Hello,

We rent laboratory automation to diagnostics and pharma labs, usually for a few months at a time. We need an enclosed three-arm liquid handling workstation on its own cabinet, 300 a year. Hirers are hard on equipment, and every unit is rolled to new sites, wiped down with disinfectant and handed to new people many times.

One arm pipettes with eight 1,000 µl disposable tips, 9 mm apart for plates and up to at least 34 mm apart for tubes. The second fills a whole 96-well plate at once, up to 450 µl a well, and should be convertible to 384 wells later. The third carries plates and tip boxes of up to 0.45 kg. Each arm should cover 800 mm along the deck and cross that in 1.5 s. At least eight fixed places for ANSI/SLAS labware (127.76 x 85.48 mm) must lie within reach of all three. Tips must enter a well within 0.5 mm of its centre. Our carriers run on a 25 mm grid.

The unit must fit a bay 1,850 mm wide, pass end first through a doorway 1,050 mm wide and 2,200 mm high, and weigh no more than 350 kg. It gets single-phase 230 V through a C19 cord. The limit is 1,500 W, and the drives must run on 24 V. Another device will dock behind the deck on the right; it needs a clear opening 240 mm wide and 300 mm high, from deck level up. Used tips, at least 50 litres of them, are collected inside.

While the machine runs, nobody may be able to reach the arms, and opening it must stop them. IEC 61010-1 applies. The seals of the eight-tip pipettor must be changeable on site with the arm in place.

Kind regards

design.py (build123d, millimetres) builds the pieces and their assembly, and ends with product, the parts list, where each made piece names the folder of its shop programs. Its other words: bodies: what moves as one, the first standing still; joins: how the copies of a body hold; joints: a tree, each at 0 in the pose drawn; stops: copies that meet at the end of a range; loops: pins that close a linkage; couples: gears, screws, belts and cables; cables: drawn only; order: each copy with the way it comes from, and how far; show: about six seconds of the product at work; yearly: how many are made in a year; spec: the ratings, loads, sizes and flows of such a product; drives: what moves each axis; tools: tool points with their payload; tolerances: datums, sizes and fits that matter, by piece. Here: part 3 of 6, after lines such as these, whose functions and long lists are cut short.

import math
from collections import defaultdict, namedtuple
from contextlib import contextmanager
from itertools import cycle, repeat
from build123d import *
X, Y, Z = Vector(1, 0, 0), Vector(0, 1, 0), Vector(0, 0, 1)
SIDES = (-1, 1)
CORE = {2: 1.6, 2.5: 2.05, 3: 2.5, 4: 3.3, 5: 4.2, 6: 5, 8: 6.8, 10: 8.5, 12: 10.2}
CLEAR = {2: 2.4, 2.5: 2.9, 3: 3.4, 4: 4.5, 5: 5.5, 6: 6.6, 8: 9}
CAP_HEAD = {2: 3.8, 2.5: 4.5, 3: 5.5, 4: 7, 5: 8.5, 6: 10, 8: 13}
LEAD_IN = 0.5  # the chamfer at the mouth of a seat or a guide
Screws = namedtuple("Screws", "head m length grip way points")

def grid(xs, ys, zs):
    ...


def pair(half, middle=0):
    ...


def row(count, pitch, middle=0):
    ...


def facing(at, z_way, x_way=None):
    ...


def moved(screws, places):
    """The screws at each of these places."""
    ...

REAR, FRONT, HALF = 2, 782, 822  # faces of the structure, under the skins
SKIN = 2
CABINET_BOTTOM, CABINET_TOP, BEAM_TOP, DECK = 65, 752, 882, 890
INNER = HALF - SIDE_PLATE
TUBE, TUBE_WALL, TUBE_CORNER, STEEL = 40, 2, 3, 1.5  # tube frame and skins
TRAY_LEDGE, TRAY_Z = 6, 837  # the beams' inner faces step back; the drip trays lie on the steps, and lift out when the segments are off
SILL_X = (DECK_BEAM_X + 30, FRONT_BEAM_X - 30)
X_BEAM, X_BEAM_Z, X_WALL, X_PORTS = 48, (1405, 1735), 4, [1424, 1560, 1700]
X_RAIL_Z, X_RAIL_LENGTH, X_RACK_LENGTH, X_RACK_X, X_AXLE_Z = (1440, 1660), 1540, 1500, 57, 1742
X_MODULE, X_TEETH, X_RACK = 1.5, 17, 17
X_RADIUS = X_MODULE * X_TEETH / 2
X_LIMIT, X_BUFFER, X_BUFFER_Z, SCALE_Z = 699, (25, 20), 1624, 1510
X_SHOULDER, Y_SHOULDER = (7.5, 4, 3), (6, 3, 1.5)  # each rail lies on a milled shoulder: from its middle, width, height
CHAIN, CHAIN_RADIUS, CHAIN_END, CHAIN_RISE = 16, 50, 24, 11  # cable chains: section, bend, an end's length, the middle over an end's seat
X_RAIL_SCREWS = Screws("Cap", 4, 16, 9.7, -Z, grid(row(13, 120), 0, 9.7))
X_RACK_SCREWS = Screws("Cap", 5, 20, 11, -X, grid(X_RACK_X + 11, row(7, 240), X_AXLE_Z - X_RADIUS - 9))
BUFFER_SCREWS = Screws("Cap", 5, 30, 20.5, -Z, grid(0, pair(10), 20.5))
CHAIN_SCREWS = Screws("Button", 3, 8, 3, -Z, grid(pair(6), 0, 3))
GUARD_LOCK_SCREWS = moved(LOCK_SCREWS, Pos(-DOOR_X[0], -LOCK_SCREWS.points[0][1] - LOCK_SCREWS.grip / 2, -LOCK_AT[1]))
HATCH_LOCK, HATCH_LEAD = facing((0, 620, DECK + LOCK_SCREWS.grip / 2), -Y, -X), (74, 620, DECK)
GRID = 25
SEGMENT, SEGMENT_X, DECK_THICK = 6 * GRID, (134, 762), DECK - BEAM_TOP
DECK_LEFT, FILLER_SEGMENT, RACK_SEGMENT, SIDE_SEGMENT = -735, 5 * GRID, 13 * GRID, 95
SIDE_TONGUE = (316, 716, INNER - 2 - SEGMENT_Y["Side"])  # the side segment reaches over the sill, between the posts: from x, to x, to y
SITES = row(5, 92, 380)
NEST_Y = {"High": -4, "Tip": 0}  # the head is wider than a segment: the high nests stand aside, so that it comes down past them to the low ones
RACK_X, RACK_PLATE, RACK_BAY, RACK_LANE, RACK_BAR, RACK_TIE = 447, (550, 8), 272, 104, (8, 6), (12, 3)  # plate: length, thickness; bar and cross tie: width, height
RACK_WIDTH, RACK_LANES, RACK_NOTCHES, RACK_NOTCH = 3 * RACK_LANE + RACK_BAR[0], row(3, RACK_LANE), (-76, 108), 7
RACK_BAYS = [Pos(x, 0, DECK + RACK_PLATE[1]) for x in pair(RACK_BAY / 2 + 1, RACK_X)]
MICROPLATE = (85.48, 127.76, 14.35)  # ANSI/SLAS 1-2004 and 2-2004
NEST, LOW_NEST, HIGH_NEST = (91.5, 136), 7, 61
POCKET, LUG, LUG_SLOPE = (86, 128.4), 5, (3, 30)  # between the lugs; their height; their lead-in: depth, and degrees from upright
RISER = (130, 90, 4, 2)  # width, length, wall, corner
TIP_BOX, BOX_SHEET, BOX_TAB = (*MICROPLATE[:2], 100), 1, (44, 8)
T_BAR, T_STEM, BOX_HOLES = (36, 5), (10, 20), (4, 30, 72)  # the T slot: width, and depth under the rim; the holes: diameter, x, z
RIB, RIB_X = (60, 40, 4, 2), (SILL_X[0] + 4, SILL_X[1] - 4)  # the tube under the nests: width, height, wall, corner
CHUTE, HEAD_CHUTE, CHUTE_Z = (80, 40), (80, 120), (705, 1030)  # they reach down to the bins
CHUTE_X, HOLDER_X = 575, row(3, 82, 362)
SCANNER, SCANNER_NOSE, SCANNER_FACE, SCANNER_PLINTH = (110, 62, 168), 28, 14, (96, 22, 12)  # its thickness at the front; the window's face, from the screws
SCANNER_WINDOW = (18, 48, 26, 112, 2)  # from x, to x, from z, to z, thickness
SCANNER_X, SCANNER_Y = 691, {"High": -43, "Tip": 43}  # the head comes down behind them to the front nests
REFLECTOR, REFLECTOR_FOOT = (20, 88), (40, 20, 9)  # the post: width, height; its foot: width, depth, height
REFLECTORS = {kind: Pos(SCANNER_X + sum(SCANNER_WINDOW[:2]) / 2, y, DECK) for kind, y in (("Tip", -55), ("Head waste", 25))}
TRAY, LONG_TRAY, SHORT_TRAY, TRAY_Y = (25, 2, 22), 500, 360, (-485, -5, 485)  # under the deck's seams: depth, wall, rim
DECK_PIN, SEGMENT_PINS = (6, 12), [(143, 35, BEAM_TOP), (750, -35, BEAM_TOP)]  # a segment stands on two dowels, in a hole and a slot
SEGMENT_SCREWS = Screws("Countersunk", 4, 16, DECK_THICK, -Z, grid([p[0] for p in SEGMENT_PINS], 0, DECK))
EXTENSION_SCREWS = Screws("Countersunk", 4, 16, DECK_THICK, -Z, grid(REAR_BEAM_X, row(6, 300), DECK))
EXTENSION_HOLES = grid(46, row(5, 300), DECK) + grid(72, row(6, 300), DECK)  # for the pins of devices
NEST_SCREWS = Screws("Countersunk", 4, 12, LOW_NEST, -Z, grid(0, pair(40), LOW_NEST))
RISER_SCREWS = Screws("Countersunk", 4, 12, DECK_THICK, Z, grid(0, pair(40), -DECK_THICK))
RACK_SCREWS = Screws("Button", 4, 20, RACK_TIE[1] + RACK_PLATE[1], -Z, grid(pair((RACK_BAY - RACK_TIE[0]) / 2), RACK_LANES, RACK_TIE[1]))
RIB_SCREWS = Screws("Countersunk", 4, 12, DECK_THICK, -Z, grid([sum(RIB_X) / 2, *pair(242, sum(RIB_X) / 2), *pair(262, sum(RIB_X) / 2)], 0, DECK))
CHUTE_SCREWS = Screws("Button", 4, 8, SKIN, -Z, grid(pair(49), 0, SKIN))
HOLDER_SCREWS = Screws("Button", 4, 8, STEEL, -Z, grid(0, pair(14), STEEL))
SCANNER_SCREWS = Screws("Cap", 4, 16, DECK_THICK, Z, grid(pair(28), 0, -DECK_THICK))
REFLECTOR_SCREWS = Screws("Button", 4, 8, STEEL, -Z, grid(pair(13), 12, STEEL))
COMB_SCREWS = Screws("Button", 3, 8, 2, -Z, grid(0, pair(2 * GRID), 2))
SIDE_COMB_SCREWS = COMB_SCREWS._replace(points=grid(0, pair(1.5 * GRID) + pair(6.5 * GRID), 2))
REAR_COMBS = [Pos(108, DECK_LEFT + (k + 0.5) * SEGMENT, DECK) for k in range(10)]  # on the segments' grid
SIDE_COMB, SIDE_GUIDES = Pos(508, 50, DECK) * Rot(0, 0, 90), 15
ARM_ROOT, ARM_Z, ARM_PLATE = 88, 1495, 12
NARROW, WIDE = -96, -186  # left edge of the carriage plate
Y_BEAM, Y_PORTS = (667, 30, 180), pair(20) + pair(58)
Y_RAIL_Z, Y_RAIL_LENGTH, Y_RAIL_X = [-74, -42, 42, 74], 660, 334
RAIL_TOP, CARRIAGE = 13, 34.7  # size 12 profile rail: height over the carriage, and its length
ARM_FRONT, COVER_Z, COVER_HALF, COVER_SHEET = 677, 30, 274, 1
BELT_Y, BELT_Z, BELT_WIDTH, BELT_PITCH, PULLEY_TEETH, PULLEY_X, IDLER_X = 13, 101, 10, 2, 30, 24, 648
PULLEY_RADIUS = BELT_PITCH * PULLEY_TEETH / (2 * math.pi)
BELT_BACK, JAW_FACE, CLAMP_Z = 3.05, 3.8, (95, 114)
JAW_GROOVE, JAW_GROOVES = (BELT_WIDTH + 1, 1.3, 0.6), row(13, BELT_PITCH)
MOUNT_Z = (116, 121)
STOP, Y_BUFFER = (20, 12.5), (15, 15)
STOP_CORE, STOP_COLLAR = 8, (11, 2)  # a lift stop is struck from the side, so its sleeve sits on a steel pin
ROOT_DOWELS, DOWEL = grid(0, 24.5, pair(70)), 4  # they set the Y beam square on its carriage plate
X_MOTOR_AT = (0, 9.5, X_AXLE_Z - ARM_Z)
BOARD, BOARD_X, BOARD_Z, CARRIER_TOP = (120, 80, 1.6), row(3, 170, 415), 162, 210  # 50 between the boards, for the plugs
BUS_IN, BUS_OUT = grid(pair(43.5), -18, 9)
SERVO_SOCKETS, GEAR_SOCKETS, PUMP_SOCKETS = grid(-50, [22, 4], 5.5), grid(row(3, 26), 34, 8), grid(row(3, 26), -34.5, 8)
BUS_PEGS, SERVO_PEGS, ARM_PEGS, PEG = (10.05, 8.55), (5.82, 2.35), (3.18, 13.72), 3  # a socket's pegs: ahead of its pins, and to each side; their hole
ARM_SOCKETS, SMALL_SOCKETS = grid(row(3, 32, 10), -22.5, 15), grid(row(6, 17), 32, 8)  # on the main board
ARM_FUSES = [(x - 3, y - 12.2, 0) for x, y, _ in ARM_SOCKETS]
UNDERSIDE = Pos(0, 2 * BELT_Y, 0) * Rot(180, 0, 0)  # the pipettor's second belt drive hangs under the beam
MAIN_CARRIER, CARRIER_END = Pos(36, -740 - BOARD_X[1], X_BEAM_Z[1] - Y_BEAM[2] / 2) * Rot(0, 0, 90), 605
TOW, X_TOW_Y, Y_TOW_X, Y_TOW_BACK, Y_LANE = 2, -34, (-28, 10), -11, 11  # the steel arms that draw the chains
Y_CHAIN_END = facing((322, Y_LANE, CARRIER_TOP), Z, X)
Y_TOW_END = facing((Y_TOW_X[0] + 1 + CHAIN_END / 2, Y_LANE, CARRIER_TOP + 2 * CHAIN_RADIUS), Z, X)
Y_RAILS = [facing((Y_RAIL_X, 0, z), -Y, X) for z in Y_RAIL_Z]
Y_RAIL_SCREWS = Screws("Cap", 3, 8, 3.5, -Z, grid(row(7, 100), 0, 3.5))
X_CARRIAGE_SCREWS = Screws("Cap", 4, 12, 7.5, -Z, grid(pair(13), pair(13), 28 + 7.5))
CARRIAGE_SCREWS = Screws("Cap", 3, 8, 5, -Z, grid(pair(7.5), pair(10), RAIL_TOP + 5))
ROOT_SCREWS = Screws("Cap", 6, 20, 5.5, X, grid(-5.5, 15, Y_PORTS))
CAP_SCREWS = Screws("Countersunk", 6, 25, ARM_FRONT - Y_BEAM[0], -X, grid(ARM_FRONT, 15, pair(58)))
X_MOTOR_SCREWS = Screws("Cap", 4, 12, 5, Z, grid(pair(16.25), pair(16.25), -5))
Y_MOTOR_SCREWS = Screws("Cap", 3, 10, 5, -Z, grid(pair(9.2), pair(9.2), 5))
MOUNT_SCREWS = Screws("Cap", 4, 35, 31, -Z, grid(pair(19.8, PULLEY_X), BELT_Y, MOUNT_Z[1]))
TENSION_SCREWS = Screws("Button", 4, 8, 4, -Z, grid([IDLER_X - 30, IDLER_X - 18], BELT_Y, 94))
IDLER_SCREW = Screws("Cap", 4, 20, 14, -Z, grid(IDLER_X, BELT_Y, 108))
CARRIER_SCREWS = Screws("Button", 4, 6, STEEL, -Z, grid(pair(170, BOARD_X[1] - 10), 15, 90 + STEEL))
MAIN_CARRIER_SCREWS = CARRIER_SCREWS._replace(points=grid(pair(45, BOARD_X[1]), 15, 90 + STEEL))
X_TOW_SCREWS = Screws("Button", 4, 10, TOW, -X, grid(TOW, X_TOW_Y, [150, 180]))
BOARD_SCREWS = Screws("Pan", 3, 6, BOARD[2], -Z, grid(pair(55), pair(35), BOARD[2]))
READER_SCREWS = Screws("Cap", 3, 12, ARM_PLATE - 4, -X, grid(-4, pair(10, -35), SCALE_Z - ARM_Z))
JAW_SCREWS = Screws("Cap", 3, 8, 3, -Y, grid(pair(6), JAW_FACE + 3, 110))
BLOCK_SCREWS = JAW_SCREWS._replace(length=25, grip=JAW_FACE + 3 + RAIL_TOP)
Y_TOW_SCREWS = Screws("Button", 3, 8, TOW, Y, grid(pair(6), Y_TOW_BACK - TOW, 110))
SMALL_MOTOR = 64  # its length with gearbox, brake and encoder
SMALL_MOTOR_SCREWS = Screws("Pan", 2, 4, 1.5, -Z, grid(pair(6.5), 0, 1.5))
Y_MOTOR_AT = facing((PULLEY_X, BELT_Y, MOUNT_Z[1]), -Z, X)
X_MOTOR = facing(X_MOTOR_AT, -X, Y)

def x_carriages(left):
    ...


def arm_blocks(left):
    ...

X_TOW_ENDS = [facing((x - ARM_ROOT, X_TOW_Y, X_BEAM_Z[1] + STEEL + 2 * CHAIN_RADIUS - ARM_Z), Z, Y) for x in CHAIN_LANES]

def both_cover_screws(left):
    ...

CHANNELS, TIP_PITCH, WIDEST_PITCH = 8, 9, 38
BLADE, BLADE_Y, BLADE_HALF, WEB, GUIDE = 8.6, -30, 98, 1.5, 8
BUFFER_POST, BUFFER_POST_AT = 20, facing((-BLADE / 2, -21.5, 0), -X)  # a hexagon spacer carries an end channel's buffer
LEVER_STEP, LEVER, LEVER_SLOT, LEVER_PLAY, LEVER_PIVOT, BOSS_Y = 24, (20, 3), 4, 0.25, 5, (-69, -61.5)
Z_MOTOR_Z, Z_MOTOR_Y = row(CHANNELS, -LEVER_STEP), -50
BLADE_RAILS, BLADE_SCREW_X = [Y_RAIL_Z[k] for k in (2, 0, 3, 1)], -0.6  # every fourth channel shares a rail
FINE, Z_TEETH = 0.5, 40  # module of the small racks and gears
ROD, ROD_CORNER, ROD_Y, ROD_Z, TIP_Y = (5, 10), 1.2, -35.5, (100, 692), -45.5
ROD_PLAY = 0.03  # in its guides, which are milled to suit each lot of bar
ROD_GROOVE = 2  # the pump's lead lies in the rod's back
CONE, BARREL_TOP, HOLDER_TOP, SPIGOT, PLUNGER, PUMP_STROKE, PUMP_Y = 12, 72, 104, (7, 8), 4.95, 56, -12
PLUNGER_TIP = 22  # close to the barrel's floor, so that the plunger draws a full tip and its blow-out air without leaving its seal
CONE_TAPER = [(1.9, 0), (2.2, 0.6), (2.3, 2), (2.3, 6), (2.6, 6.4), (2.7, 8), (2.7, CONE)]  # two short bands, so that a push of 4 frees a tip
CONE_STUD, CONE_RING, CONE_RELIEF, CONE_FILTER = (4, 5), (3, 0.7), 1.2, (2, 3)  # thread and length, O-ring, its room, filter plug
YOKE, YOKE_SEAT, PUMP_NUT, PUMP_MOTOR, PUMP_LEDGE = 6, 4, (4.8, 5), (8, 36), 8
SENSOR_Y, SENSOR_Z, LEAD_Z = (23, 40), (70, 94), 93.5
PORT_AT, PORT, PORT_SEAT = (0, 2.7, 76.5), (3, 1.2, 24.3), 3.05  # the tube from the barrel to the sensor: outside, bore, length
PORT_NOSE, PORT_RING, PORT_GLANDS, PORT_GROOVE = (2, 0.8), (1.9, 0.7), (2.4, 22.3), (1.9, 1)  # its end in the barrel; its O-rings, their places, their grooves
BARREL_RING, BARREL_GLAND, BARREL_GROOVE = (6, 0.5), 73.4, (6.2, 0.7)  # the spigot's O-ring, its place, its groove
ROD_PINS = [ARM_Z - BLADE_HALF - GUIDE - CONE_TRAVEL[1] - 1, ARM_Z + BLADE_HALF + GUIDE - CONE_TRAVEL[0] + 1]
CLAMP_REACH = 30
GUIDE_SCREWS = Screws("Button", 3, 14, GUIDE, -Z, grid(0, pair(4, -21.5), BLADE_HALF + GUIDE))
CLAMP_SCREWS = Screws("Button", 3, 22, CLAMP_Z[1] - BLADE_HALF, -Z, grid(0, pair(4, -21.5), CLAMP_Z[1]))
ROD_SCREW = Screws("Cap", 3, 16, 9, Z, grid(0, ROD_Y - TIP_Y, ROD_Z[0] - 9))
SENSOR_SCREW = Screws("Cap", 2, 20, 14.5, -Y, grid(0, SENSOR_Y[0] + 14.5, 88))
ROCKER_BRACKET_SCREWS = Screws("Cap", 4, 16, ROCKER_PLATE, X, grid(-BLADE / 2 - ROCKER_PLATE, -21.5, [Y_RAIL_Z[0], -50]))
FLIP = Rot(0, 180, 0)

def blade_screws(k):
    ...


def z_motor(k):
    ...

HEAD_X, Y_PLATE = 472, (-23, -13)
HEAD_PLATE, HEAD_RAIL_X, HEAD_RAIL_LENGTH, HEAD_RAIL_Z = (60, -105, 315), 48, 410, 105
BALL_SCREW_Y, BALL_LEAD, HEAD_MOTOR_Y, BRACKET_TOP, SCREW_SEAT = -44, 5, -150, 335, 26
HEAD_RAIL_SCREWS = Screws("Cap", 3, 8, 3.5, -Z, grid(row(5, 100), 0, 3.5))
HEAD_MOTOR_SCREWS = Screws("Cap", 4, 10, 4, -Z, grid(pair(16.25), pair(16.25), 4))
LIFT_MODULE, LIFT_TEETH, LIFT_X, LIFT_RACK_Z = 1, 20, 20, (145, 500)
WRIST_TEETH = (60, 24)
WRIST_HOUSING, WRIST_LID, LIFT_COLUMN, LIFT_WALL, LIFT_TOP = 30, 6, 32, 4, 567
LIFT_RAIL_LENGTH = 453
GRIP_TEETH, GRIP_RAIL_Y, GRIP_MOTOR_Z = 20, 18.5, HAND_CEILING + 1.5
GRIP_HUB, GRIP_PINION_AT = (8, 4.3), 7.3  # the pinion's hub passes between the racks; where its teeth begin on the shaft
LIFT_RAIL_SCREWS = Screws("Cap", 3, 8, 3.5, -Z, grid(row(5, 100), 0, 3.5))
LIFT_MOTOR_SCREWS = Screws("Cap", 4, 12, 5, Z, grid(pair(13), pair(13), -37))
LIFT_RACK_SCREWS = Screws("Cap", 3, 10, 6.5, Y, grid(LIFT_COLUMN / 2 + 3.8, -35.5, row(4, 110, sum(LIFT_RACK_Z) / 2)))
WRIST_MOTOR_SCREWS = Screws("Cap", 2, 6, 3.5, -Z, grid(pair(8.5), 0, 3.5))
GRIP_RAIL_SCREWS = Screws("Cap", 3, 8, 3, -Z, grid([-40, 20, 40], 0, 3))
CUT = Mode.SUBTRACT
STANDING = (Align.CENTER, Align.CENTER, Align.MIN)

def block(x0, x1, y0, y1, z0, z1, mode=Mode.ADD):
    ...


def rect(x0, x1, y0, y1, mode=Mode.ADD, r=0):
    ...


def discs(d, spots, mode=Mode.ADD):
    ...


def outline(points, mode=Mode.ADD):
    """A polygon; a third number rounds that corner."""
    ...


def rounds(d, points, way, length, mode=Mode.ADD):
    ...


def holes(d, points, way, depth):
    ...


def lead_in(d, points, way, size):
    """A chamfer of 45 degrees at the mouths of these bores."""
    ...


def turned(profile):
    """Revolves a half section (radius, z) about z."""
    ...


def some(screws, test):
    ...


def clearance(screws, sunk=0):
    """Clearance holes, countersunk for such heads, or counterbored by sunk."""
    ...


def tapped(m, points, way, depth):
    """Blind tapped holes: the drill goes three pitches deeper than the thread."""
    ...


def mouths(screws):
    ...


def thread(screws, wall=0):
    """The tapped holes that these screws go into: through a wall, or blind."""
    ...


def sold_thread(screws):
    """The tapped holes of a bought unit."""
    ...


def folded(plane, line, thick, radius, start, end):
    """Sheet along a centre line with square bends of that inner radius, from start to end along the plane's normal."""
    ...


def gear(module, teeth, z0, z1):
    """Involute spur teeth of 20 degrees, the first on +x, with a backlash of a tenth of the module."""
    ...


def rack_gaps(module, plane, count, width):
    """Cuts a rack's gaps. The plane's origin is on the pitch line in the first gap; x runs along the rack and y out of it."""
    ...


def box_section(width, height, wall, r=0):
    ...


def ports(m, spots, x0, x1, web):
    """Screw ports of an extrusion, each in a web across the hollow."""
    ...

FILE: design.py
# ================================================================ deck
def segment(width, tongue=None):
    with BuildSketch(Plane.XY.offset(BEAM_TOP)) as plate:
        rect(*SEGMENT_X, -width / 2 + 0.25, width / 2 - 0.25, r=3)
        if tongue:
            rect(*tongue[:2], 0, tongue[2], r=3)
        with Locations(SEGMENT_PINS[1][:2]):
            SlotOverall(10, DECK_PIN[0] + 0.2, mode=CUT)
    extrude(plate.sketch, DECK_THICK)
    clearance(SEGMENT_SCREWS)
    holes(DECK_PIN[0], SEGMENT_PINS[:1], Z, DECK_THICK)


def make_filler_segment():
    with BuildPart() as plate:
        segment(FILLER_SEGMENT)
    return plate.part


def make_rack_segment():
    with BuildPart() as plate:
        segment(RACK_SEGMENT)
        thread(moved(RACK_SCREWS, RACK_BAYS), DECK_THICK)
    return plate.part


def make_rack_plate():
    """Wide holes let it grow with heat."""
    with BuildPart() as plate:
        with BuildSketch(Plane.XY.offset(DECK)):
            rect(*pair(RACK_PLATE[0] / 2, RACK_X), *pair(RACK_WIDTH / 2 + 1), r=4)
            discs(CLEAR[6], [p[:2] for p in moved(RACK_SCREWS, RACK_BAYS).points], CUT)
        extrude(amount=RACK_PLATE[1])
    return plate.part


def make_rack_frame():
    """Four notched bars, held at their ends by two low cross ties."""
    (bar, high), (tie, low) = RACK_BAR, RACK_TIE
    with BuildPart() as frame:
        with BuildSketch():
            RectangleRounded(RACK_BAY, RACK_WIDTH, 3)
            with Locations(*[(0, y) for y in RACK_LANES]):
                RectangleRounded(RACK_BAY - 2 * tie, RACK_LANE - bar, 2, mode=CUT)
        extrude(amount=high)
        with BuildSketch(Plane.XY.offset(low)):
            for s in SIDES:
                rect(s * (RACK_BAY / 2 - tie - 3), s * RACK_BAY, *pair(RACK_WIDTH))
            for x in RACK_NOTCHES:
                rect(*pair(RACK_NOTCH / 2, x), *pair(RACK_WIDTH))
        extrude(amount=high, mode=CUT)
        clearance(RACK_SCREWS)
    return frame.part


def nest_segment(kind):
    """A segment with a rib under its nests, and a scanner in front of them."""
    scanner = Pos(SCANNER_X, SCANNER_Y[kind], DECK)
    segment(SEGMENT)
    clearance(RIB_SCREWS)
    clearance(moved(SCANNER_SCREWS, scanner))
    holes(12, [scanner.position], -Z, DECK_THICK)  # cable way


def make_high_segment():
    with BuildPart() as plate:
        nest_segment("High")
        clearance(moved(RISER_SCREWS, [Pos(x, NEST_Y["High"], DECK) for x in SITES]))
    return plate.part


def make_tip_segment():
    with BuildPart() as plate:
        nest_segment("Tip")
        thread(moved(NEST_SCREWS, [Pos(x, NEST_Y["Tip"], DECK) for x in SITES]), DECK_THICK)
        thread(moved(REFLECTOR_SCREWS, REFLECTORS["Tip"]), DECK_THICK)
    return plate.part


def make_segment_rib():
    """Bears the force with which the head seats its tips.."""
    with BuildPart() as rib:
        with BuildSketch(Plane.YZ.offset(RIB_X[0])):
            with Locations((0, BEAM_TOP - RIB[1] / 2)):
                box_section(*RIB)
        extrude(amount=RIB_X[1] - RIB_X[0])
        thread(RIB_SCREWS, RIB[2])
    return rib.part


def make_deck_pin():
    return pin(*DECK_PIN)


def waste_segment(size, reflector=None):
    with BuildPart() as plate:
        segment(SEGMENT)
        with BuildSketch(Plane.XY.offset(BEAM_TOP)):
            rect(*pair(size[0] / 2 + 1, CHUTE_X), *pair(size[1] / 2 + 1), r=3)
        extrude(amount=DECK_THICK, mode=CUT)
        thread(moved(CHUTE_SCREWS, Pos(CHUTE_X, 0, DECK)), DECK_THICK)
        thread(moved(HOLDER_SCREWS, [Pos(x, 0, DECK) for x in HOLDER_X]), DECK_THICK)
        if reflector is not None:
            thread(moved(REFLECTOR_SCREWS, reflector), DECK_THICK)
    return plate.part


def make_waste_segment():
    return waste_segment(CHUTE)


def make_head_waste_segment():
    return waste_segment(HEAD_CHUTE, REFLECTORS["Head waste"])


def make_side_segment():
    with BuildPart() as plate:
        segment(SIDE_SEGMENT, SIDE_TONGUE)
        thread(moved(SIDE_COMB_SCREWS, SIDE_COMB), DECK_THICK)
    return plate.part


def make_rear_extension():
    with BuildPart() as plate:
        with BuildSketch(Plane.XY.offset(BEAM_TOP)):
            rect(REAR + 12, SEGMENT_X[0] - 2, -INNER + 20, INNER - 20, r=3)
        extrude(amount=DECK_THICK)
        clearance(EXTENSION_SCREWS)
        holes(CLEAR[5], EXTENSION_HOLES, -Z, DECK_THICK)
        thread(moved(GUARD_LOCK_SCREWS, HATCH_LOCK), DECK_THICK)
        holes(8, [HATCH_LEAD], -Z, DECK_THICK)  # cable way
        thread(moved(COMB_SCREWS, REAR_COMBS), DECK_THICK)
    return plate.part


def comb(count, screws):
    """Runner guides on the 25 mm deck grid."""
    with BuildPart() as guides:
        with BuildSketch():
            RectangleRounded(44, count * GRID - 0.5, 2)
        extrude(amount=2)
        with BuildSketch(Plane.XY.offset(2)):
            with GridLocations(0, GRID, 1, count):
                SlotOverall(40, 11)
        extrude(amount=6)
        clearance(screws)
    return guides.part


def make_guide_comb():
    return comb(SEGMENT // GRID, COMB_SCREWS)


def make_side_comb():
    return comb(SIDE_GUIDES, SIDE_COMB_SCREWS)


def lugs(z, sloped):
    """Eight lugs that take an ANSI/SLAS 1-2004 microplate or tip box; their slopes catch one that comes down 2 off its place."""
    (x, y), (depth, angle) = (size / 2 for size in POCKET), LUG_SLOPE
    with BuildSketch(Plane.XY.offset(z)) as feet:
        for a in SIDES:
            for b in SIDES:
                rect(a * x, a * NEST[0] / 2, b * 42, b * 58, r=1.2)
                rect(a * 20, a * 36, b * y, b * NEST[1] / 2, r=1.5)
    extrude(feet.sketch, LUG)
    if sloped:
        with BuildSketch(Plane.XY.offset(z + LUG - depth)) as pocket:
            Rectangle(*POCKET)
        extrude(pocket.sketch, depth, taper=-angle, mode=CUT)


def make_nest(sloped=True):
    with BuildPart() as nest:
        with BuildSketch():
            RectangleRounded(*NEST, 4)
        extrude(amount=LOW_NEST)
        lugs(LOW_NEST, sloped)
        clearance(NEST_SCREWS)
    return nest.part


def make_nest_riser():
    width, length, wall, corner = RISER
    with BuildPart() as riser:
        with BuildSketch(Plane.YZ):
            with Locations((0, (HIGH_NEST - LOW_NEST) / 2)):
                box_section(width, HIGH_NEST - LOW_NEST, wall, corner)
        extrude(amount=length / 2, both=True)
        thread(RISER_SCREWS, wall)
        thread(moved(NEST_SCREWS, Pos(0, 0, HIGH_NEST - LOW_NEST)), wall)
    return riser.part


def make_tip_box():
    """It has a microplate's footprint and stands in a nest. Each long wall is folded from an end wall."""
    (a, b, high), t, (hole, hole_x, hole_z) = TIP_BOX, BOX_SHEET, BOX_HOLES
    x, y, relief = (a - t) / 2, (b - t) / 2, 2.5 * t
    with BuildPart() as box:
        folded(Plane.YZ, [(-y, high), (-y, t / 2), (y, t / 2), (y, high)], t, t, *pair(a / 2 - relief))
        for s in SIDES:
            folded(Plane.XY, [(0, s * y), (s * x, s * y), (s * x, -s * b / 2)], t, t, relief, high)
        with BuildSketch(*[Plane.XZ.offset(s * y - t / 2) for s in SIDES]):
            rect(*pair(BOX_TAB[0] / 2), high / 2, high + BOX_TAB[1], r=2)
        extrude(amount=t)
        with BuildSketch(Plane.XZ):
            for width, depth in (T_BAR, T_STEM):
                rect(*pair(width / 2), high - depth, high, r=1)
            discs(hole, [(s * hole_x, hole_z) for s in SIDES])
        extrude(amount=b, both=True, mode=CUT)
    return box.part


def chute(size):
    with BuildPart() as tube:
        with BuildSketch(Plane.XY.offset(CHUTE_Z[0] - DECK)):
            box_section(*size, SKIN, SKIN)
        extrude(amount=CHUTE_Z[1] - CHUTE_Z[0])
    return tube.part


def make_waste_chute():
    return chute(CHUTE)


def make_head_chute():
    """Takes all 96 tips at once."""
    return chute(HEAD_CHUTE)


def chute_flange(size):
    with BuildPart() as flange:
        with BuildSketch():
            RectangleRounded(size[0] + 32, size[1] + 14, 5)
            RectangleRounded(size[0] + 0.2, size[1] + 0.2, SKIN, mode=CUT)
        extrude(amount=SKIN)
        clearance(CHUTE_SCREWS)
    return flange.part


def make_chute_flange():
    return chute_flange(CHUTE)


def make_head_chute_flange():
    return chute_flange(HEAD_CHUTE)


def tray_basin(length, inset):
    """A tray's basin as a solid, from the top of its rim down; inset gives the inside."""
    (depth, wall, rim), width = TRAY, SILL_X[1] - SILL_X[0]
    with BuildPart() as basin:
        with BuildSketch(Plane.XY.offset(wall)):
            RectangleRounded(width - 2 * (rim + inset), length - 2 * (wall + inset), 20 - inset)
        extrude(amount=inset - wall - depth, taper=5)
        fillet(basin.faces().sort_by(Axis.Z)[0].edges(), 8 - inset)
    return basin.part


def drip_tray(length):
    outside, inside = tray_basin(length, 0), tray_basin(length, TRAY[1])
    with BuildPart() as tray:
        Box(SILL_X[1] - SILL_X[0] + 2 * TRAY_LEDGE - 2, length, TRAY[1], align=STANDING)
        add(outside)
        add(inside, mode=CUT)
    return tray.part


def make_long_tray():
    return drip_tray(LONG_TRAY)


def make_short_tray():
    return drip_tray(SHORT_TRAY)


def make_trough_holder():
    with BuildPart() as holder:
        folded(Plane.YZ, [(-32, 55), (-32, STEEL / 2), (32, STEEL / 2), (32, 55)], STEEL, STEEL, -14, 14)
        with BuildSketch(Plane.XZ):
            rect(-4, 4, 34, 44, r=1)
            for s in SIDES:
                outline([(s * 14, 55), (s * 8, 55), (s * 14, 49)])
        extrude(amount=40, both=True, mode=CUT)
        clearance(HOLDER_SCREWS)
    return holder.part


def make_tube_scanner():
    (length, thick, high), (x0, x1, z0, z1, glass), face, foot = SCANNER, SCANNER_WINDOW, SCANNER_FACE, SCANNER_PLINTH[2]
    knee, nose = Vector(20 - length / 2, face - thick), Vector(length / 2, face - SCANNER_NOSE)
    along = (nose - knee).normalized()
    with BuildPart() as scanner:
        with BuildSketch():
            RectangleRounded(*SCANNER_PLINTH[:2], 4)
        extrude(amount=foot)
        with BuildSketch(Plane.XY.offset(foot)):
            outline([(-length / 2, face, 3), (-length / 2, knee.Y, 3), (knee.X, knee.Y, 20), (nose.X, nose.Y, 3), (nose.X, face, 3)])
        extrude(amount=high - foot)
        chamfer(scanner.faces().sort_by(Axis.Z)[-1].edges(), 1)
        block(x0, x1, face - glass, face, z0, z1, CUT)
        heads = [(s, z) for s in (10, 54) for z in (54, 94)] + [(s, foot + 6) for s in (10, 70)]
        rounds(6, [knee + along * s + Z * z for s, z in heads], along.cross(Z), 1.5)
        sold_thread(SCANNER_SCREWS)
    return scanner.part


def make_scanner_window():
    x0, x1, z0, z1, glass = SCANNER_WINDOW
    with BuildPart() as window:
        block(x0, x1, SCANNER_FACE - glass, SCANNER_FACE - 0.5, z0, z1)
    return window.part


def make_reflector_post():
    """Its face sends the scanner's beam back while nothing is held between them."""
    (width, high), (foot, depth, heel), t = REFLECTOR, REFLECTOR_FOOT, STEEL
    with BuildPart() as reflector:
        folded(Plane.YZ, [(t / 2, heel), (t / 2, t / 2), (depth, t / 2)], t, t, *pair(foot / 2))
        with BuildSketch(Plane.XZ):
            rect(*pair(width / 2), heel - 4, high, r=3)
        extrude(amount=-t)
        clearance(REFLECTOR_SCREWS)
    return reflector.part


def make_microplate():
    with BuildPart() as plate:
        with BuildSketch():
            RectangleRounded(*MICROPLATE[:2], 3)
        extrude(amount=MICROPLATE[2])
        with BuildSketch(Plane.XY.offset(MICROPLATE[2])):
            with GridLocations(TIP_PITCH, TIP_PITCH, 8, 12):
                Circle(3.4)
        extrude(amount=-11, mode=CUT)
    return plate.part


# ================================================================ bought guides, motors and drive parts
def profile_rail(length, width, height, waist, pitch, screws):
    """Along x on z = 0, with a ball track in each flank and its holes at the maker's pitch."""
    screws = screws._replace(points=grid(row(2 * int((length / 2 - 5) / pitch) + 1, pitch), 0, screws.grip))
    with BuildPart() as rail:
        with BuildSketch(Plane.YZ):
            rect(-width / 2, width / 2, 0, height)
            for s in SIDES:
                rect(s * waist / 2, s * width, height * 0.5, height * 0.8, CUT)
        extrude(amount=length / 2, both=True)
        clearance(screws)
        holes(CAP_HEAD[screws.m] + 0.4, screws.points, Z, height)
    return rail.part


def ball_carriage(length, across, top, gap, width, height, waist, screws):
    with BuildPart() as carriage:
        with BuildSketch(Plane.YZ):
            rect(-across / 2, across / 2, gap, top)
            rect(*pair(width / 2 + 0.3), 0, height + 0.3, CUT)
            for s in SIDES:
                rect(s * (waist / 2 + 0.04), s * (width / 2 + 1), height * 0.5 + 0.04, height * 0.8 - 0.04)
        extrude(amount=length / 2, both=True)
        holes(screws.m, mouths(screws), screws.way, screws.length - screws.grip + 0.5)
    return carriage.part


def make_x_rail():
    return profile_rail(X_RAIL_LENGTH, 15, 15, 11, 60, X_RAIL_SCREWS)


def make_x_carriage():
    return ball_carriage(61.4, 34, 28, 4.3, 15, 15, 11, X_CARRIAGE_SCREWS)


def make_y_rail():
    return profile_rail(Y_RAIL_LENGTH, 12, 8, 10, 25, Y_RAIL_SCREWS)


def make_head_rail():
    return profile_rail(HEAD_RAIL_LENGTH, 12, 8, 10, 25, HEAD_RAIL_SCREWS)


def make_lift_rail():
    return profile_rail(LIFT_RAIL_LENGTH, 12, 8, 10, 25, LIFT_RAIL_SCREWS)


def make_carriage():
    return ball_carriage(CARRIAGE, 27, RAIL_TOP, 3, 12, 8, 10, CARRIAGE_SCREWS)


def make_grip_rail():
    return profile_rail(90, 9, 6.5, 7.4, 20, GRIP_RAIL_SCREWS)


GRIP_CARRIAGE_SCREWS = Screws("Cap", 3, 6, 3.5, -Z, grid(pair(8), pair(7.5), 13.5))


def make_grip_carriage():
    return ball_carriage(39.9, 20, 10, 2, 9, 6.5, 7.4, GRIP_CARRIAGE_SCREWS)


def motor_face(pilot, high, shaft):
    """A motor's origin is the middle of its mounting face; the shaft points along +z."""
    rounds(pilot, [(0, 0, 0)], Z, high)
    holes(shaft + 0.06, [(0, 0, high)], -Z, high + 14)


def motor_shaft(d, length, flat):
    with BuildPart() as shaft:
        rounds(d, [(0, 0, -13.9)], Z, length + 13.9)
        block(d / 2 - flat, d, -d, d, 3, length, CUT)
    return shaft.part


def make_x_servo():
    with BuildPart() as case:
        block(-20, 20, -20, 20, -5, 0)
        turned([(0, -125), (16, -125), (18, -123), (18, -5), (0, -5)])
        motor_face(30, 2.5, 8)
        clearance(X_MOTOR_SCREWS)
    return case.part


def make_x_servo_shaft():
    return motor_shaft(8, 25, 0.5)


def make_y_servo():
    with BuildPart() as case:
        turned([(0, -95), (14, -95), (16, -93), (16, 0), (0, 0)])
        motor_face(16, 1, 8)
        sold_thread(Y_MOTOR_SCREWS)
    return case.part


def make_y_servo_shaft():
    return motor_shaft(8, 21, 0.5)


def make_head_servo():
    with BuildPart() as case:
        with BuildSketch():
            RectangleRounded(40, 40, 3)
        extrude(amount=-120)
        motor_face(26, 2.5, 8)
        sold_thread(HEAD_MOTOR_SCREWS)
    return case.part


def make_head_servo_shaft():
    return motor_shaft(8, 26, 0.5)


def make_lift_servo():
    """A right-angle gear head; the motor and its brake stand along +x."""
    with BuildPart() as case:
        block(-18, 18, -18, 18, -32, 0)
        rounds(30, [(18, 0, -16)], X, 115)
        motor_face(14, 1, 8)
        sold_thread(LIFT_MOTOR_SCREWS)
    return case.part


def make_lift_servo_shaft():
    return motor_shaft(8, 22, 0.5)


def make_small_motor():
    with BuildPart() as case:
        turned([(0, -SMALL_MOTOR), (7, -SMALL_MOTOR), (8, 1 - SMALL_MOTOR), (8, 0), (0, 0)])
        motor_face(7, 1, 3)
        sold_thread(SMALL_MOTOR_SCREWS._replace(length=4.5))
    return case.part


def make_small_motor_shaft():
    return motor_shaft(3, 11.8, 0.2)


def make_wrist_motor():
    with BuildPart() as case:
        turned([(0, -62), (10, -62), (11, -61), (11, 0), (0, 0)])
        motor_face(13.4, 1, 4)
        sold_thread(WRIST_MOTOR_SCREWS)
    return case.part


def make_wrist_motor_shaft():
    return motor_shaft(4, 17, 0.5)


def make_x_rack():
    count, pitch = int(X_RACK_LENGTH / (math.pi * X_MODULE)), X_AXLE_Z - X_RADIUS
    first = -(count // 2) * math.pi * X_MODULE
    with BuildPart() as rack:
        block(X_RACK_X, X_RACK_X + X_RACK, *pair(X_RACK_LENGTH / 2), pitch + X_MODULE - X_RACK, pitch + X_MODULE)
        clearance(X_RACK_SCREWS, X_RACK - X_RACK_SCREWS.grip)
        rack_gaps(X_MODULE, Plane((X_RACK_X + X_RACK / 2, first, pitch), Y, X), count + 1, X_RACK + 1)
    return rack.part


def make_lift_rack():
    low, high = LIFT_RACK_Z
    with BuildPart() as rack:
        block(LIFT_COLUMN / 2, LIFT_COLUMN / 2 + 10, -39, -29, low, high)
        holes(CLEAR[3], LIFT_RACK_SCREWS.points, Y, 7)
        holes(5.8, LIFT_RACK_SCREWS.points, -Y, 4)
        rack_gaps(LIFT_MODULE, Plane((LIFT_COLUMN / 2 + 9, -34, low), Z, Y), round((high - low) / math.pi) + 1, 11)
    return rack.part


def pinion(module, teeth, width, bore, hub, hub_length, m):
    """Teeth from z = 0 to width, the hub under them, and a set screw on +x for the shaft's flat."""
    with BuildPart() as wheel:
        gear(module, teeth, 0, width)
        if hub:
            rounds(hub, [(0, 0, 0)], -Z, hub_length)
            holes(m, [(0, 0, -hub_length / 2)], X, hub)
        holes(bore, [(0, 0, -hub_length)], Z, width + hub_length)
    return wheel.part


def make_x_pinion():
    return pinion(X_MODULE, X_TEETH, 11, 8, 18, 8, 4)


def make_z_pinion():
    return pinion(FINE, Z_TEETH, 3.6, 3, 9, 4.6, 2.5)


def make_lift_pinion():
    return pinion(LIFT_MODULE, LIFT_TEETH, 8, 8, 16, 8, 4)


def make_wrist_pinion():
    return pinion(FINE, WRIST_TEETH[1], 5.5, 4, 10, 5, 2.5)


def make_grip_pinion():
    return pinion(FINE, GRIP_TEETH, 4.5, 3, *GRIP_HUB, 2.5)


def pulley_teeth(z):
    """GT2, for a belt of 10; the teeth are centred on z."""
    r = PULLEY_RADIUS - 0.254
    with BuildSketch(Plane.XY.offset(z - 5.5)) as teeth:
        Circle(r)
        with PolarLocations(r - 0.1, PULLEY_TEETH):
            Circle(0.66, mode=CUT)
    extrude(teeth.sketch, 11)
    rounds(22, [(0, 0, z - 6.5), (0, 0, z + 5.5)], Z, 1)


def make_pulley():
    with BuildPart() as pulley:
        pulley_teeth(0)
        rounds(16, [(0, 0, -6.5)], -Z, 7)
        holes(8, [(0, 0, -13.5)], Z, 20)
        holes(4, [(0, 0, -10)], X, 8)
    return pulley.part


def make_idler():
    with BuildPart() as pulley:
        pulley_teeth(0)
        holes(9.06, [(0, 0, -6.5)], Z, 13)
    return pulley.part


def make_idler_sleeve():
    with BuildPart() as sleeve:
        turned([(2.05, -7), (5.5, -7), (5.5, -6.6), (4.5, -6.6), (4.5, 6.6), (5.5, 6.6), (5.5, 7), (2.05, 7)])
    return sleeve.part


def toothed_belt(span):
    """A GT2 belt round two pulleys, the first at the origin and the second along +x."""
    land = PULLEY_RADIUS - 0.254
    tooth = ((-0.6, 0), (0, 0.7), (0.6, 0))
    inside = [Edge.make_three_point_arc((x, land), (x + s * land, 0), (x, -land)) for x, s in ((0, -1), (span, 1))]
    for s in SIDES:
        run = [(x + dx, s * (land - deep)) for x in row(int(span / BELT_PITCH) - 5, BELT_PITCH, span / 2 + (s > 0)) for dx, deep in tooth]
        inside += Wire.make_polygon([(0, s * land), *run, (span, s * land)], close=False).edges()
    back = (Pos(span / 2, 0) * SlotCenterToCenter(span, 2 * PULLEY_RADIUS + 0.75)).wire()
    with BuildPart() as belt:
        extrude(Pos(0, 0, -BELT_WIDTH / 2) * Face(back, [Wire(inside)]), BELT_WIDTH, dir=Z, clean=False)
    return belt.part


def make_y_belt():
    return toothed_belt(IDLER_X - PULLEY_X)


def make_head_belt():
    return toothed_belt(BALL_SCREW_Y - HEAD_MOTOR_Y)


def buffer(d, high, m, stud):
    with BuildPart() as rubber:
        turned([(0, -stud), (m / 2, -stud), (m / 2, 0), (d / 2, 0), (d / 2, high, 0.8), (0, high)])
    return rubber.part


def make_x_buffer():
    return buffer(*X_BUFFER, 6, 12)


def make_y_buffer():
    return buffer(*Y_BUFFER, 4, 6)


def make_stop():
    return ring(STOP[0], STOP_CORE, STOP[1] - STOP_COLLAR[1])

def make_stop_core():
    r, (collar, high) = STOP_CORE / 2, STOP_COLLAR
    with BuildPart() as core:
        turned([(0, -LIFT_WALL), (2, -LIFT_WALL), (2, 0), (collar / 2, 0), (collar / 2, high), (r, high), (r, STOP[1]), (0, STOP[1])])
        with BuildSketch(Plane.XY.offset(STOP[1])):
            RegularPolygon(2, 6, major_radius=False)
        extrude(amount=-3, mode=CUT)
    return core.part


def make_scale_tape():
    with BuildPart() as tape:
        block(X_BEAM, X_BEAM + 1.5, -X_RACK_LENGTH / 2, X_RACK_LENGTH / 2, *pair(5, SCALE_Z))
    return tape.part


def make_scale_reader():
    with BuildPart() as reader:
        block(X_BEAM - ARM_ROOT + 2, -ARM_PLATE, -50, -20, *pair(7, SCALE_Z - ARM_Z))
        sold_thread(READER_SCREWS)
    return reader.part


def make_screw(head, m, length):
    """A standard screw: it bears at the origin, and its shank points to -z."""
    r = m / 2
    shank = [(0, -length), (0.77 * r, -length), (r, -length + 0.12 * m)]
    top, key, crown = {"Cap": (m, 0.4 * m, [(r, 0), (CAP_HEAD[m] / 2, 0), (CAP_HEAD[m] / 2, 0.9 * m), (CAP_HEAD[m] / 2 - 0.1 * m, m)]),
                       "Button": (0.55 * m, 0.3 * m, [(r, 0), (0.95 * m, 0), (0.95 * m, 0.1 * m), (0.8 * m, 0.32 * m), (0.42 * m, 0.55 * m)]),
                       "Pan": (0.8 * m, 0.25 * m, [(r, 0), (0.95 * m, 0), (0.95 * m, 0.4 * m), (0.6 * m, 0.8 * m)]),
                       "Countersunk": (0, 0.3 * m, [(r, -0.62 * m), (1.12 * m, 0)]),
                       "Set": (0, 0.25 * m, [(r, 0)])}[head]
    with BuildPart() as screw:
        turned([*shank, *crown, (0, top)])
        with BuildSketch(Plane.XY.offset(top)):
            RegularPolygon(key, 6, major_radius=False)
        extrude(amount=-0.4 * m, mode=CUT)
    return screw.part


def ring(outer, inner, length):
    with BuildPart() as tube:
        turned([(inner / 2, 0), (outer / 2, 0), (outer / 2, length), (inner / 2, length)])
    return tube.part


def o_ring(bore, cord):
    with BuildPart() as seal:
        Torus((bore + cord) / 2, cord / 2)
    return seal.part


def pin(d, length):
    with BuildPart() as dowel:
        turned([(0, 0), (d / 2 - 0.2, 0), (d / 2, 0.3), (d / 2, length - 0.3), (d / 2 - 0.2, length), (0, length)])
    return dowel.part


# ================================================================ what the three arms share but for the covers
def carriage_plate(left):
    with BuildPart() as plate:
        with BuildSketch(Plane.YZ):
            outline([(left, -92, 4), (Y_BEAM[1], -92, 4), (Y_BEAM[1], 272, 4), (-20, 272, 6), (-30, 195, 8), (left, 195, 4)])
            rect(-74, -24, 36, 108, CUT, 10)
            discs(DOWEL, [p[1:] for p in ROOT_DOWELS], CUT)
        extrude(amount=-ARM_PLATE)
        clearance(moved(X_CARRIAGE_SCREWS, x_carriages(left)), ARM_PLATE - X_CARRIAGE_SCREWS.grip)
        clearance(ROOT_SCREWS, 6.5)
        clearance(READER_SCREWS, 4)
        holes(30, [X_MOTOR_AT], -X, ARM_PLATE)
        for screws in (moved(X_MOTOR_SCREWS, X_MOTOR), moved(BUFFER_SCREWS, arm_blocks(left)), X_TOW_SCREWS):
            thread(screws, ARM_PLATE)
        for screws in both_cover_screws(left):
            thread(some(screws, lambda x, y, z: x < 0))
    return plate.part


def make_narrow_carriage_plate():
    return carriage_plate(NARROW)


def make_wide_carriage_plate():
    return carriage_plate(WIDE)


def make_root_dowel():
    return pin(DOWEL, 16)


def x_tow_arm(k):
    """Reaches from the carriage plate back to its own lane of the trough."""
    x, y, z = X_TOW_ENDS[k].position
    with BuildPart() as arm:
        folded(Plane.XZ, [(TOW / 2, 140), (TOW / 2, z - TOW / 2), (x - CHAIN / 2, z - TOW / 2)], TOW, TOW, -y - CHAIN_END / 2, -y + CHAIN_END / 2)
        clearance(X_TOW_SCREWS)
        thread(moved(CHAIN_SCREWS, X_TOW_ENDS[k]), TOW)
    return arm.part


def make_long_tow_arm():
    return x_tow_arm(0)


def make_middle_tow_arm():
    return x_tow_arm(1)


def make_short_tow_arm():
    return x_tow_arm(2)


def make_y_tow_arm():
    y, z = Y_TOW_BACK - TOW / 2, Y_TOW_END.position.Z - TOW / 2
    with BuildPart() as arm:
        folded(Plane.YZ, [(y, 106.2), (y, z), (Y_LANE + CHAIN / 2, z)], TOW, TOW, *Y_TOW_X)
        block(Y_TOW_X[0], -12, *pair(TOW, y), CLAMP_Z[0], CLAMP_Z[1] + 3, CUT)
        clearance(Y_TOW_SCREWS)
        thread(moved(CHAIN_SCREWS, Y_TOW_END), TOW)
    return arm.part


def make_y_beam():
    length, width, height = Y_BEAM
    with BuildPart() as beam:
        with BuildSketch(Plane.YZ):
            rect(0, width, -height / 2, height / 2, r=1)
            rect(2.5, width - 2.5, -height / 2 + 4, height / 2 - 4, CUT)
            for z in Y_RAIL_Z:
                rect(0, 5, *pair(6, z))
                rect(-Y_SHOULDER[2], 0, z - Y_SHOULDER[0], z - Y_SHOULDER[0] - Y_SHOULDER[1])
            for _, y, z in ROOT_DOWELS:
                rect(y - 4.5, width - 1, *pair(4.5, z))
            ports(6, [(width / 2, z) for z in Y_PORTS], 0, width, 2.5)
        extrude(amount=length)
        thread(ROOT_SCREWS)
        thread(CAP_SCREWS)
        thread(moved(Y_RAIL_SCREWS, Y_RAILS), 5)
        holes(DOWEL, ROOT_DOWELS, X, 11)
        for s in SIDES:
            holes(9, [(IDLER_X, BELT_Y, s * height / 2)], Z * -s, 4)  # room for the idler's screw
        for screws in (MOUNT_SCREWS, TENSION_SCREWS, CARRIER_SCREWS, moved(MOUNT_SCREWS, UNDERSIDE), moved(TENSION_SCREWS, UNDERSIDE)):
            thread(screws, 4)
    return beam.part


def buffer_holes(edges):
    """For the Y buffers in both edges of a slide's plate."""
    for s, x in zip(SIDES, edges):
        tapped(4, [(x, sum(Y_PLATE) / 2, 0)], X * -s, 7.5)


def make_motor_bridge():
    """Carries a Y servo over its pulley; one leg stands between the belt's runs, the other behind the pulley."""
    x0, x1 = [p[0] for p in MOUNT_SCREWS.points]
    with BuildPart() as bridge:
        with BuildSketch(Plane.XY.offset(MOUNT_Z[0])):
            rect(x0 - 4, x1 + 4, *pair(15, BELT_Y), r=3)
        extrude(amount=MOUNT_Z[1] - MOUNT_Z[0])
        with BuildSketch(Plane.XY.offset(Y_BEAM[2] / 2)):
            for x in (x0, x1):
                rect(*pair(4, x), *pair(7, BELT_Y), r=2)
        extrude(amount=MOUNT_Z[0] - Y_BEAM[2] / 2)
        holes(16, [(PULLEY_X, BELT_Y, MOUNT_Z[0])], Z, 5)
        clearance(MOUNT_SCREWS)
        clearance(moved(Y_MOTOR_SCREWS, Y_MOTOR_AT))
    return bridge.part


def make_tension_plate():
    """Slides along its slot to tighten the belt."""
    with BuildPart() as plate:
        with BuildSketch(Plane.XY.offset(Y_BEAM[2] / 2)):
            rect(IDLER_X - 39, IDLER_X + 10, *pair(10, BELT_Y), r=3)
            with Locations((IDLER_X - 24, BELT_Y)):
                SlotOverall(21, CLEAR[4], mode=CUT)
        extrude(amount=TENSION_SCREWS.grip)
        thread(IDLER_SCREW, TENSION_SCREWS.grip)
    return plate.part


def clamp_body(back, middle):
    with BuildSketch(Plane.YZ.offset(middle - 12)) as section:
        outline([(back, CLAMP_Z[0]), (BELT_BACK, CLAMP_Z[0]), (BELT_BACK, 106.5), (JAW_FACE, 106.5), (JAW_FACE, CLAMP_Z[1]), (back, CLAMP_Z[1])])
    extrude(section.sketch, 24)


def make_belt_block():
    with BuildPart() as clamp:
        clamp_body(Y_TOW_BACK, 0)
        clearance(BLOCK_SCREWS)
    return clamp.part


def make_channel_belt_clamp():
    with BuildPart() as clamp:
        clamp_body(Y_TOW_BACK, CLAMP_REACH)
        with BuildSketch(Plane.XY.offset(BLADE_HALF + GUIDE)):
            outline([(-BLADE / 2, BLADE_Y + 0.5), (BLADE / 2, BLADE_Y + 0.5), (BLADE / 2, Y_TOW_BACK, 3), (CLAMP_REACH, Y_TOW_BACK), (CLAMP_REACH, BELT_BACK), (CLAMP_REACH - 12, BELT_BACK), (CLAMP_REACH - 12, 0, 3), (-BLADE / 2, 0, 3)])
        extrude(amount=CLAMP_Z[1] - BLADE_HALF - GUIDE)
        clearance(CLAMP_SCREWS)
        thread(moved(JAW_SCREWS, Pos(CLAMP_REACH, 0, 0)), JAW_FACE - Y_TOW_BACK)
    return clamp.part


def make_belt_jaw():
    """Its grooves take the teeth of both ends of the belt."""
    length, width, depth = JAW_GROOVE
    with BuildPart() as jaw:
        with BuildSketch(Plane.XZ.offset(-JAW_FACE)):
            rect(-12, 12, CLAMP_Z[0], CLAMP_Z[1] + 2)
        extrude(amount=-JAW_SCREWS.grip)
        with BuildSketch(Plane.XZ.offset(-JAW_FACE)):
            with Locations(*[(x, CLAMP_Z[0]) for x in JAW_GROOVES]):
                SlotCenterToCenter(2 * length, width, rotation=90)
        extrude(amount=-depth, mode=CUT)
        clearance(JAW_SCREWS)
    return jaw.part


BOARD_PLACES = [facing((x, Y_BEAM[1] - 8, BOARD_Z), -Y, X) for x in BOARD_X]


def make_board_carrier():
    """Its upper flange carries the lower run of the Y chain."""
    y, z, top = Y_BEAM[1] - STEEL / 2, Y_BEAM[2] / 2 + STEEL / 2, CARRIER_TOP - STEEL / 2
    with BuildPart() as carrier:
        folded(Plane.YZ, [(9, z), (y, z), (y, top), (1, top)], STEEL, STEEL, BOARD_X[0] - 64, BOARD_X[2] + 64)
        block(CARRIER_END, Y_BEAM[0], 0, Y_BEAM[1], 0, MOUNT_Z[0], CUT)  # room for the idler
        clearance(CARRIER_SCREWS)
        holes(9, CARRIER_SCREWS.points, Z, CARRIER_TOP)  # the driver's way
        holes(CLEAR[3], moved(CHAIN_SCREWS, Y_CHAIN_END).points, -Z, 6)
        holes(4.2, moved(BOARD_SCREWS, BOARD_PLACES).points, Y, 12)
    return carrier.part


def make_main_carrier():
    y, z = Y_BEAM[1] - STEEL / 2, Y_BEAM[2] / 2 + STEEL / 2
    with BuildPart() as carrier:
        folded(Plane.YZ, [(9, z), (y, z), (y, CARRIER_TOP)], STEEL, STEEL, *pair(64, BOARD_X[1]))
        clearance(MAIN_CARRIER_SCREWS)
        holes(4.2, moved(BOARD_SCREWS, BOARD_PLACES[1]).points, Y, 12)
    return carrier.part


def make_standoff():
    return ring(4.2, 3, 8)


def circuit_board(pegs, fuses=()):
    with BuildPart() as board:
        with BuildSketch():
            Rectangle(*BOARD[:2])
            discs(PEG, pegs, CUT)
            if fuses:
                discs(2.4, fuses, CUT)
        extrude(amount=BOARD[2])
        holes(3.2, BOARD_SCREWS.points, -Z, BOARD[2])
    return board.part


def make_driver_board():
    sockets = [*zip((BUS_IN, BUS_OUT), repeat(BUS_PEGS)), *zip(SERVO_SOCKETS, repeat(SERVO_PEGS))]
    return circuit_board([(x + math.copysign(ahead, x), side) for (x, y, _), (ahead, half) in sockets for side in pair(half, y)])


def make_main_board():
    ahead, half = ARM_PEGS
    return circuit_board([(side, y - ahead) for x, y, _ in ARM_SOCKETS for side in pair(half, x)], ARM_FUSES)


def make_arm_cover():
    """Drawn for the right flank; turned over it covers the left."""
    t, y, low, high = COVER_SHEET, Y_BEAM[1] + COVER_SHEET / 2, COVER_Z - COVER_HALF, COVER_Z + COVER_HALF
    with BuildPart() as cover:
        folded(Plane.YZ, [(y - 8, low + t / 2), (y, low + t / 2), (y, high - t / 2), (y - 8, high - t / 2)], t, t, 2, Y_BEAM[0] - 2)
        block(-ARM_PLATE, ARM_FRONT, y - t / 2, y + t / 2, low + 3, high - 3)
        clearance(both_cover_screws(NARROW)[1])
    return cover.part


def arm_front(left):
    """The sweep of the curved cover comes again at its lower right."""
    low, right = COVER_Z - COVER_HALF, Y_BEAM[1]
    with BuildPart() as front:
        with BuildSketch(Plane.YZ.offset(Y_BEAM[0])):
            rect(left, right, low, COVER_Z + COVER_HALF, r=2)
        extrude(amount=ARM_FRONT - Y_BEAM[0])
        with BuildSketch(Plane.YZ.offset(ARM_FRONT)):
            discs(300, [(right + 22, low - 94)])
        extrude(amount=-2, mode=CUT)
        clearance(CAP_SCREWS)
        for screws in both_cover_screws(left):
            thread(some(screws, lambda x, y, z: x > 0))
    return front.part


def make_narrow_arm_front():
    return arm_front(NARROW)


def make_wide_arm_front():
    return arm_front(WIDE)


# ================================================================ eight-channel pipettor
def blade(k):
    """The four blades differ in the rail that they ride on and the height of their motor."""
    pad, back, z, fin = BLADE_RAILS[k], -RAIL_TOP - 0.5, Z_MOTOR_Z[k], ROD_Y - 5.5
    with BuildPart() as plate:
        with BuildSketch(Plane.YZ):
            rect(BLADE_Y, back, -BLADE_HALF, BLADE_HALF)
            rect(back, -RAIL_TOP, *pair(13.5, pad))
            rect(*BOSS_Y, *pair(5, z))
        extrude(amount=BLADE / 2, both=True)
        with BuildSketch(Plane.YZ.offset(BLADE / 2)):
            rect(fin, BLADE_Y, -BLADE_HALF, BLADE_HALF)
            outline([(fin, z - 14), (fin, z + 14), (BOSS_Y[0], z + 14, 6), (BOSS_Y[0], z - 14, 6)])
            discs(7, [(Z_MOTOR_Y, z)], CUT)
        extrude(amount=-WEB)
        clearance(moved(SMALL_MOTOR_SCREWS, z_motor(k)))
        clearance(blade_screws(k))
        lead_in(6.7, [(x, y - 1, z) for x, y, z in blade_screws(k).points], Y, 1)  # the countersinks run out in the fin
        thread(GUIDE_SCREWS)
        thread(moved(GUIDE_SCREWS, FLIP))
        tapped(3, [(0, BOSS_Y[0], z)], Y, 5)
        if k == 0:
            thread(ROCKER_BRACKET_SCREWS, BLADE)
            holes(4, [BUFFER_POST_AT.position], X, BLADE)
    return plate.part


def make_blade_a():
    return blade(0)


def make_blade_b():
    return blade(1)


def make_blade_c():
    return blade(2)


def make_blade_d():
    return blade(3)


def guide_window():
    with BuildSketch() as window:
        rect(*pair((ROD[0] + ROD_PLAY) / 2), *pair((ROD[1] + ROD_PLAY) / 2, ROD_Y), r=ROD_CORNER)
    return window.sketch


def make_rod_guide(chamfered=True):
    window = guide_window()
    with BuildPart() as guide:
        with BuildSketch(Plane.XY.offset(BLADE_HALF)):
            rect(*pair(BLADE / 2), ROD_Y - 8, -RAIL_TOP - 0.5, r=1)
            add(window, mode=CUT)
        extrude(amount=GUIDE)
        if chamfered:
            chamfer([edge for face in guide.faces() for mouth in face.inner_wires() for edge in mouth.edges()], LEAD_IN)
        clearance(GUIDE_SCREWS)
    return guide.part


ROD_TEETH = (ROD_Z[0] + 10, 366)  # the first gap, and their number
ROD_GAP = (0, ROD_Y - TIP_Y - ROD[1] / 2 + FINE, ROD_TEETH[0])


def make_z_rod(teeth=True):
    y = ROD_Y - TIP_Y
    with BuildPart() as rod:
        with BuildSketch(Plane.XY.offset(ROD_Z[0])):
            rect(*pair(ROD[0] / 2), *pair(ROD[1] / 2, y), r=ROD_CORNER)
            rect(*pair(ROD_GROOVE / 2), *pair(ROD_GROOVE, y + ROD[1] / 2), CUT)
        extrude(amount=ROD_Z[1] - ROD_Z[0])
        thread(ROD_SCREW)
        holes(2, grid(-ROD[0] / 2, y, ROD_PINS), X, ROD[0])
        if teeth:
            rack_gaps(FINE, Plane(ROD_GAP, Z, X), ROD_TEETH[1], ROD[0] + 1)
    return rod.part


def make_stop_pin():
    return pin(2, 8)


def make_tip_holder():
    """Of acetal, so that cone and barrel are the level sensor's insulated electrode."""
    low, high, ledge, back = BARREL_TOP, HOLDER_TOP, HOLDER_TOP - PUMP_LEDGE, SENSOR_Y[0]
    with BuildPart() as holder:
        with BuildSketch(Plane.YZ):
            outline([(PUMP_Y - 5, ledge, 1), (-6, ledge, 1.6), (-6, low, 1), (17, low), (17, low + 14, 2), (back, low + 11, 2), (back, 97), (17, high), (PUMP_Y - 5, high, 1)])
        extrude(amount=BLADE / 2, both=True)
        holes(SPIGOT[0], [(0, 0, low)], Z, SPIGOT[1] + 1)  # the barrel's seat, and the seal's room above it
        holes(SPIGOT[0] - 0.2, [(0, 0, low)], Z, SPIGOT[1] + 1.6)
        holes(5, [(0, 0, low)], Z, high - low)
        holes(6, [(0, PUMP_Y, ledge)], Z, PUMP_LEDGE)
        holes(PORT_SEAT, [PORT_AT], Y, PORT[2])
        with BuildSketch(Plane.XY.offset(ROD_Z[0])):
            rect(*pair(ROD[0] / 2 + 0.03), *pair(ROD[1] / 2 + 0.03, ROD_Y - TIP_Y), r=ROD_CORNER)
        extrude(amount=high - ROD_Z[0], mode=CUT)
        clearance(ROD_SCREW)
        holes(6, ROD_SCREW.points, -Z, high - low)
        thread(SENSOR_SCREW)
        block(BLADE / 2 - 1.1, BLADE / 2, -8, back, *pair(2, LEAD_Z), CUT)  # the way of the motor's lead
    return holder.part


def make_level_sensor():
    with BuildPart() as sensor:
        with BuildSketch(Plane.YZ):
            rect(*SENSOR_Y, *SENSOR_Z, r=1)
        extrude(amount=BLADE / 2, both=True)
        holes(PORT_SEAT, [PORT_AT], Y, PORT[2])
        clearance(SENSOR_SCREW, 3)
    return sensor.part


def gland(r, z, d, width):
    """The corners of an O-ring's groove in a turned profile."""
    low, high = pair(width / 2, z)
    return [(r, low), (d / 2, low), (d / 2, high), (r, high)]


def make_port_tube():
    """Pins the barrel, and leads both its pressure and its contact to the sensor, whose sprung contact presses it home.."""
    (d, bore, length), nose = PORT, PORT_NOSE[0] / 2 - 0.01
    with BuildPart() as tube:
        turned([(bore / 2, 0), (nose, 0), (nose, PORT_NOSE[1]), (d / 2, PORT_NOSE[1]), *(p for z in PORT_GLANDS for p in gland(d / 2, z, *PORT_GROOVE)), (d / 2, length), (bore / 2, length)])
    return tube.part


def make_port_seal():
    return o_ring(*PORT_RING)


def make_barrel_seal():
    return o_ring(*BARREL_RING)


def make_barrel():
    top, r, m = BARREL_TOP + SPIGOT[1], SPIGOT[0] / 2 - 0.01, CONE_STUD[0]
    with BuildPart() as barrel:
        turned([(CORE[m] / 2, CONE), (3.6, CONE), (4, CONE + 0.4), (4, BARREL_TOP), (r, BARREL_TOP), *gland(r, BARREL_GLAND, *BARREL_GROOVE), (r, top - 0.5), (r - 0.2, top), (2.6, top), (2.6, CONE + 9), (CORE[m] / 2, CONE + 8.65)])
        holes(m, [(0, 0, CONE)], Z, CONE_STUD[1] + 1.5)
        holes(m + 0.2, [(0, 0, CONE)], Z, CONE_RELIEF)  # the seat of the cone's O-ring
        holes(PORT_NOSE[0], [(0, 0, PORT_AT[2])], Y, SPIGOT[0])
    return barrel.part


def make_tip_cone():
    """The taper seats a disposable tip 9 deep; the stripper plate reaches the tip's rim at the neck above."""
    with BuildPart() as cone:
        turned([(0.75, 0), *CONE_TAPER, (1.765, CONE), (1.765, CONE + 4.5), (1.55, CONE + 5), (0.75, CONE + 5)])
    return cone.part


def make_channel_cone():
    """Screws into the barrel over an O-ring; a filter in its stud keeps liquid out of the pump."""
    (m, length), neck, seal = CONE_STUD, CONE_RING[0] / 2, CONE + CONE_RELIEF
    with BuildPart() as cone:
        turned([(0.75, 0), *CONE_TAPER, (neck, CONE), (neck, seal), (m / 2, seal), (m / 2, CONE + length - 0.4), (m / 2 - 0.4, CONE + length), (0.75, CONE + length)])
        holes(CONE_FILTER[0], [(0, 0, CONE + length)], -Z, CONE_FILTER[1])
    return cone.part


def make_cone_seal():
    return o_ring(*CONE_RING)


def make_cone_filter():
    return pin(*CONE_FILTER)


def make_plunger():
    r, stud, top = PLUNGER / 2, YOKE_SEAT / 2 + 0.015, HOLDER_TOP + YOKE
    with BuildPart() as plunger:
        turned([(0, PLUNGER_TIP), (r - 0.4, PLUNGER_TIP), (r, PLUNGER_TIP + 1), (r, HOLDER_TOP), (stud, HOLDER_TOP), (stud, top - 0.5), (stud - 0.3, top), (0, top)])
    return plunger.part


def make_plunger_seal():
    return o_ring(4.6, 1.2)
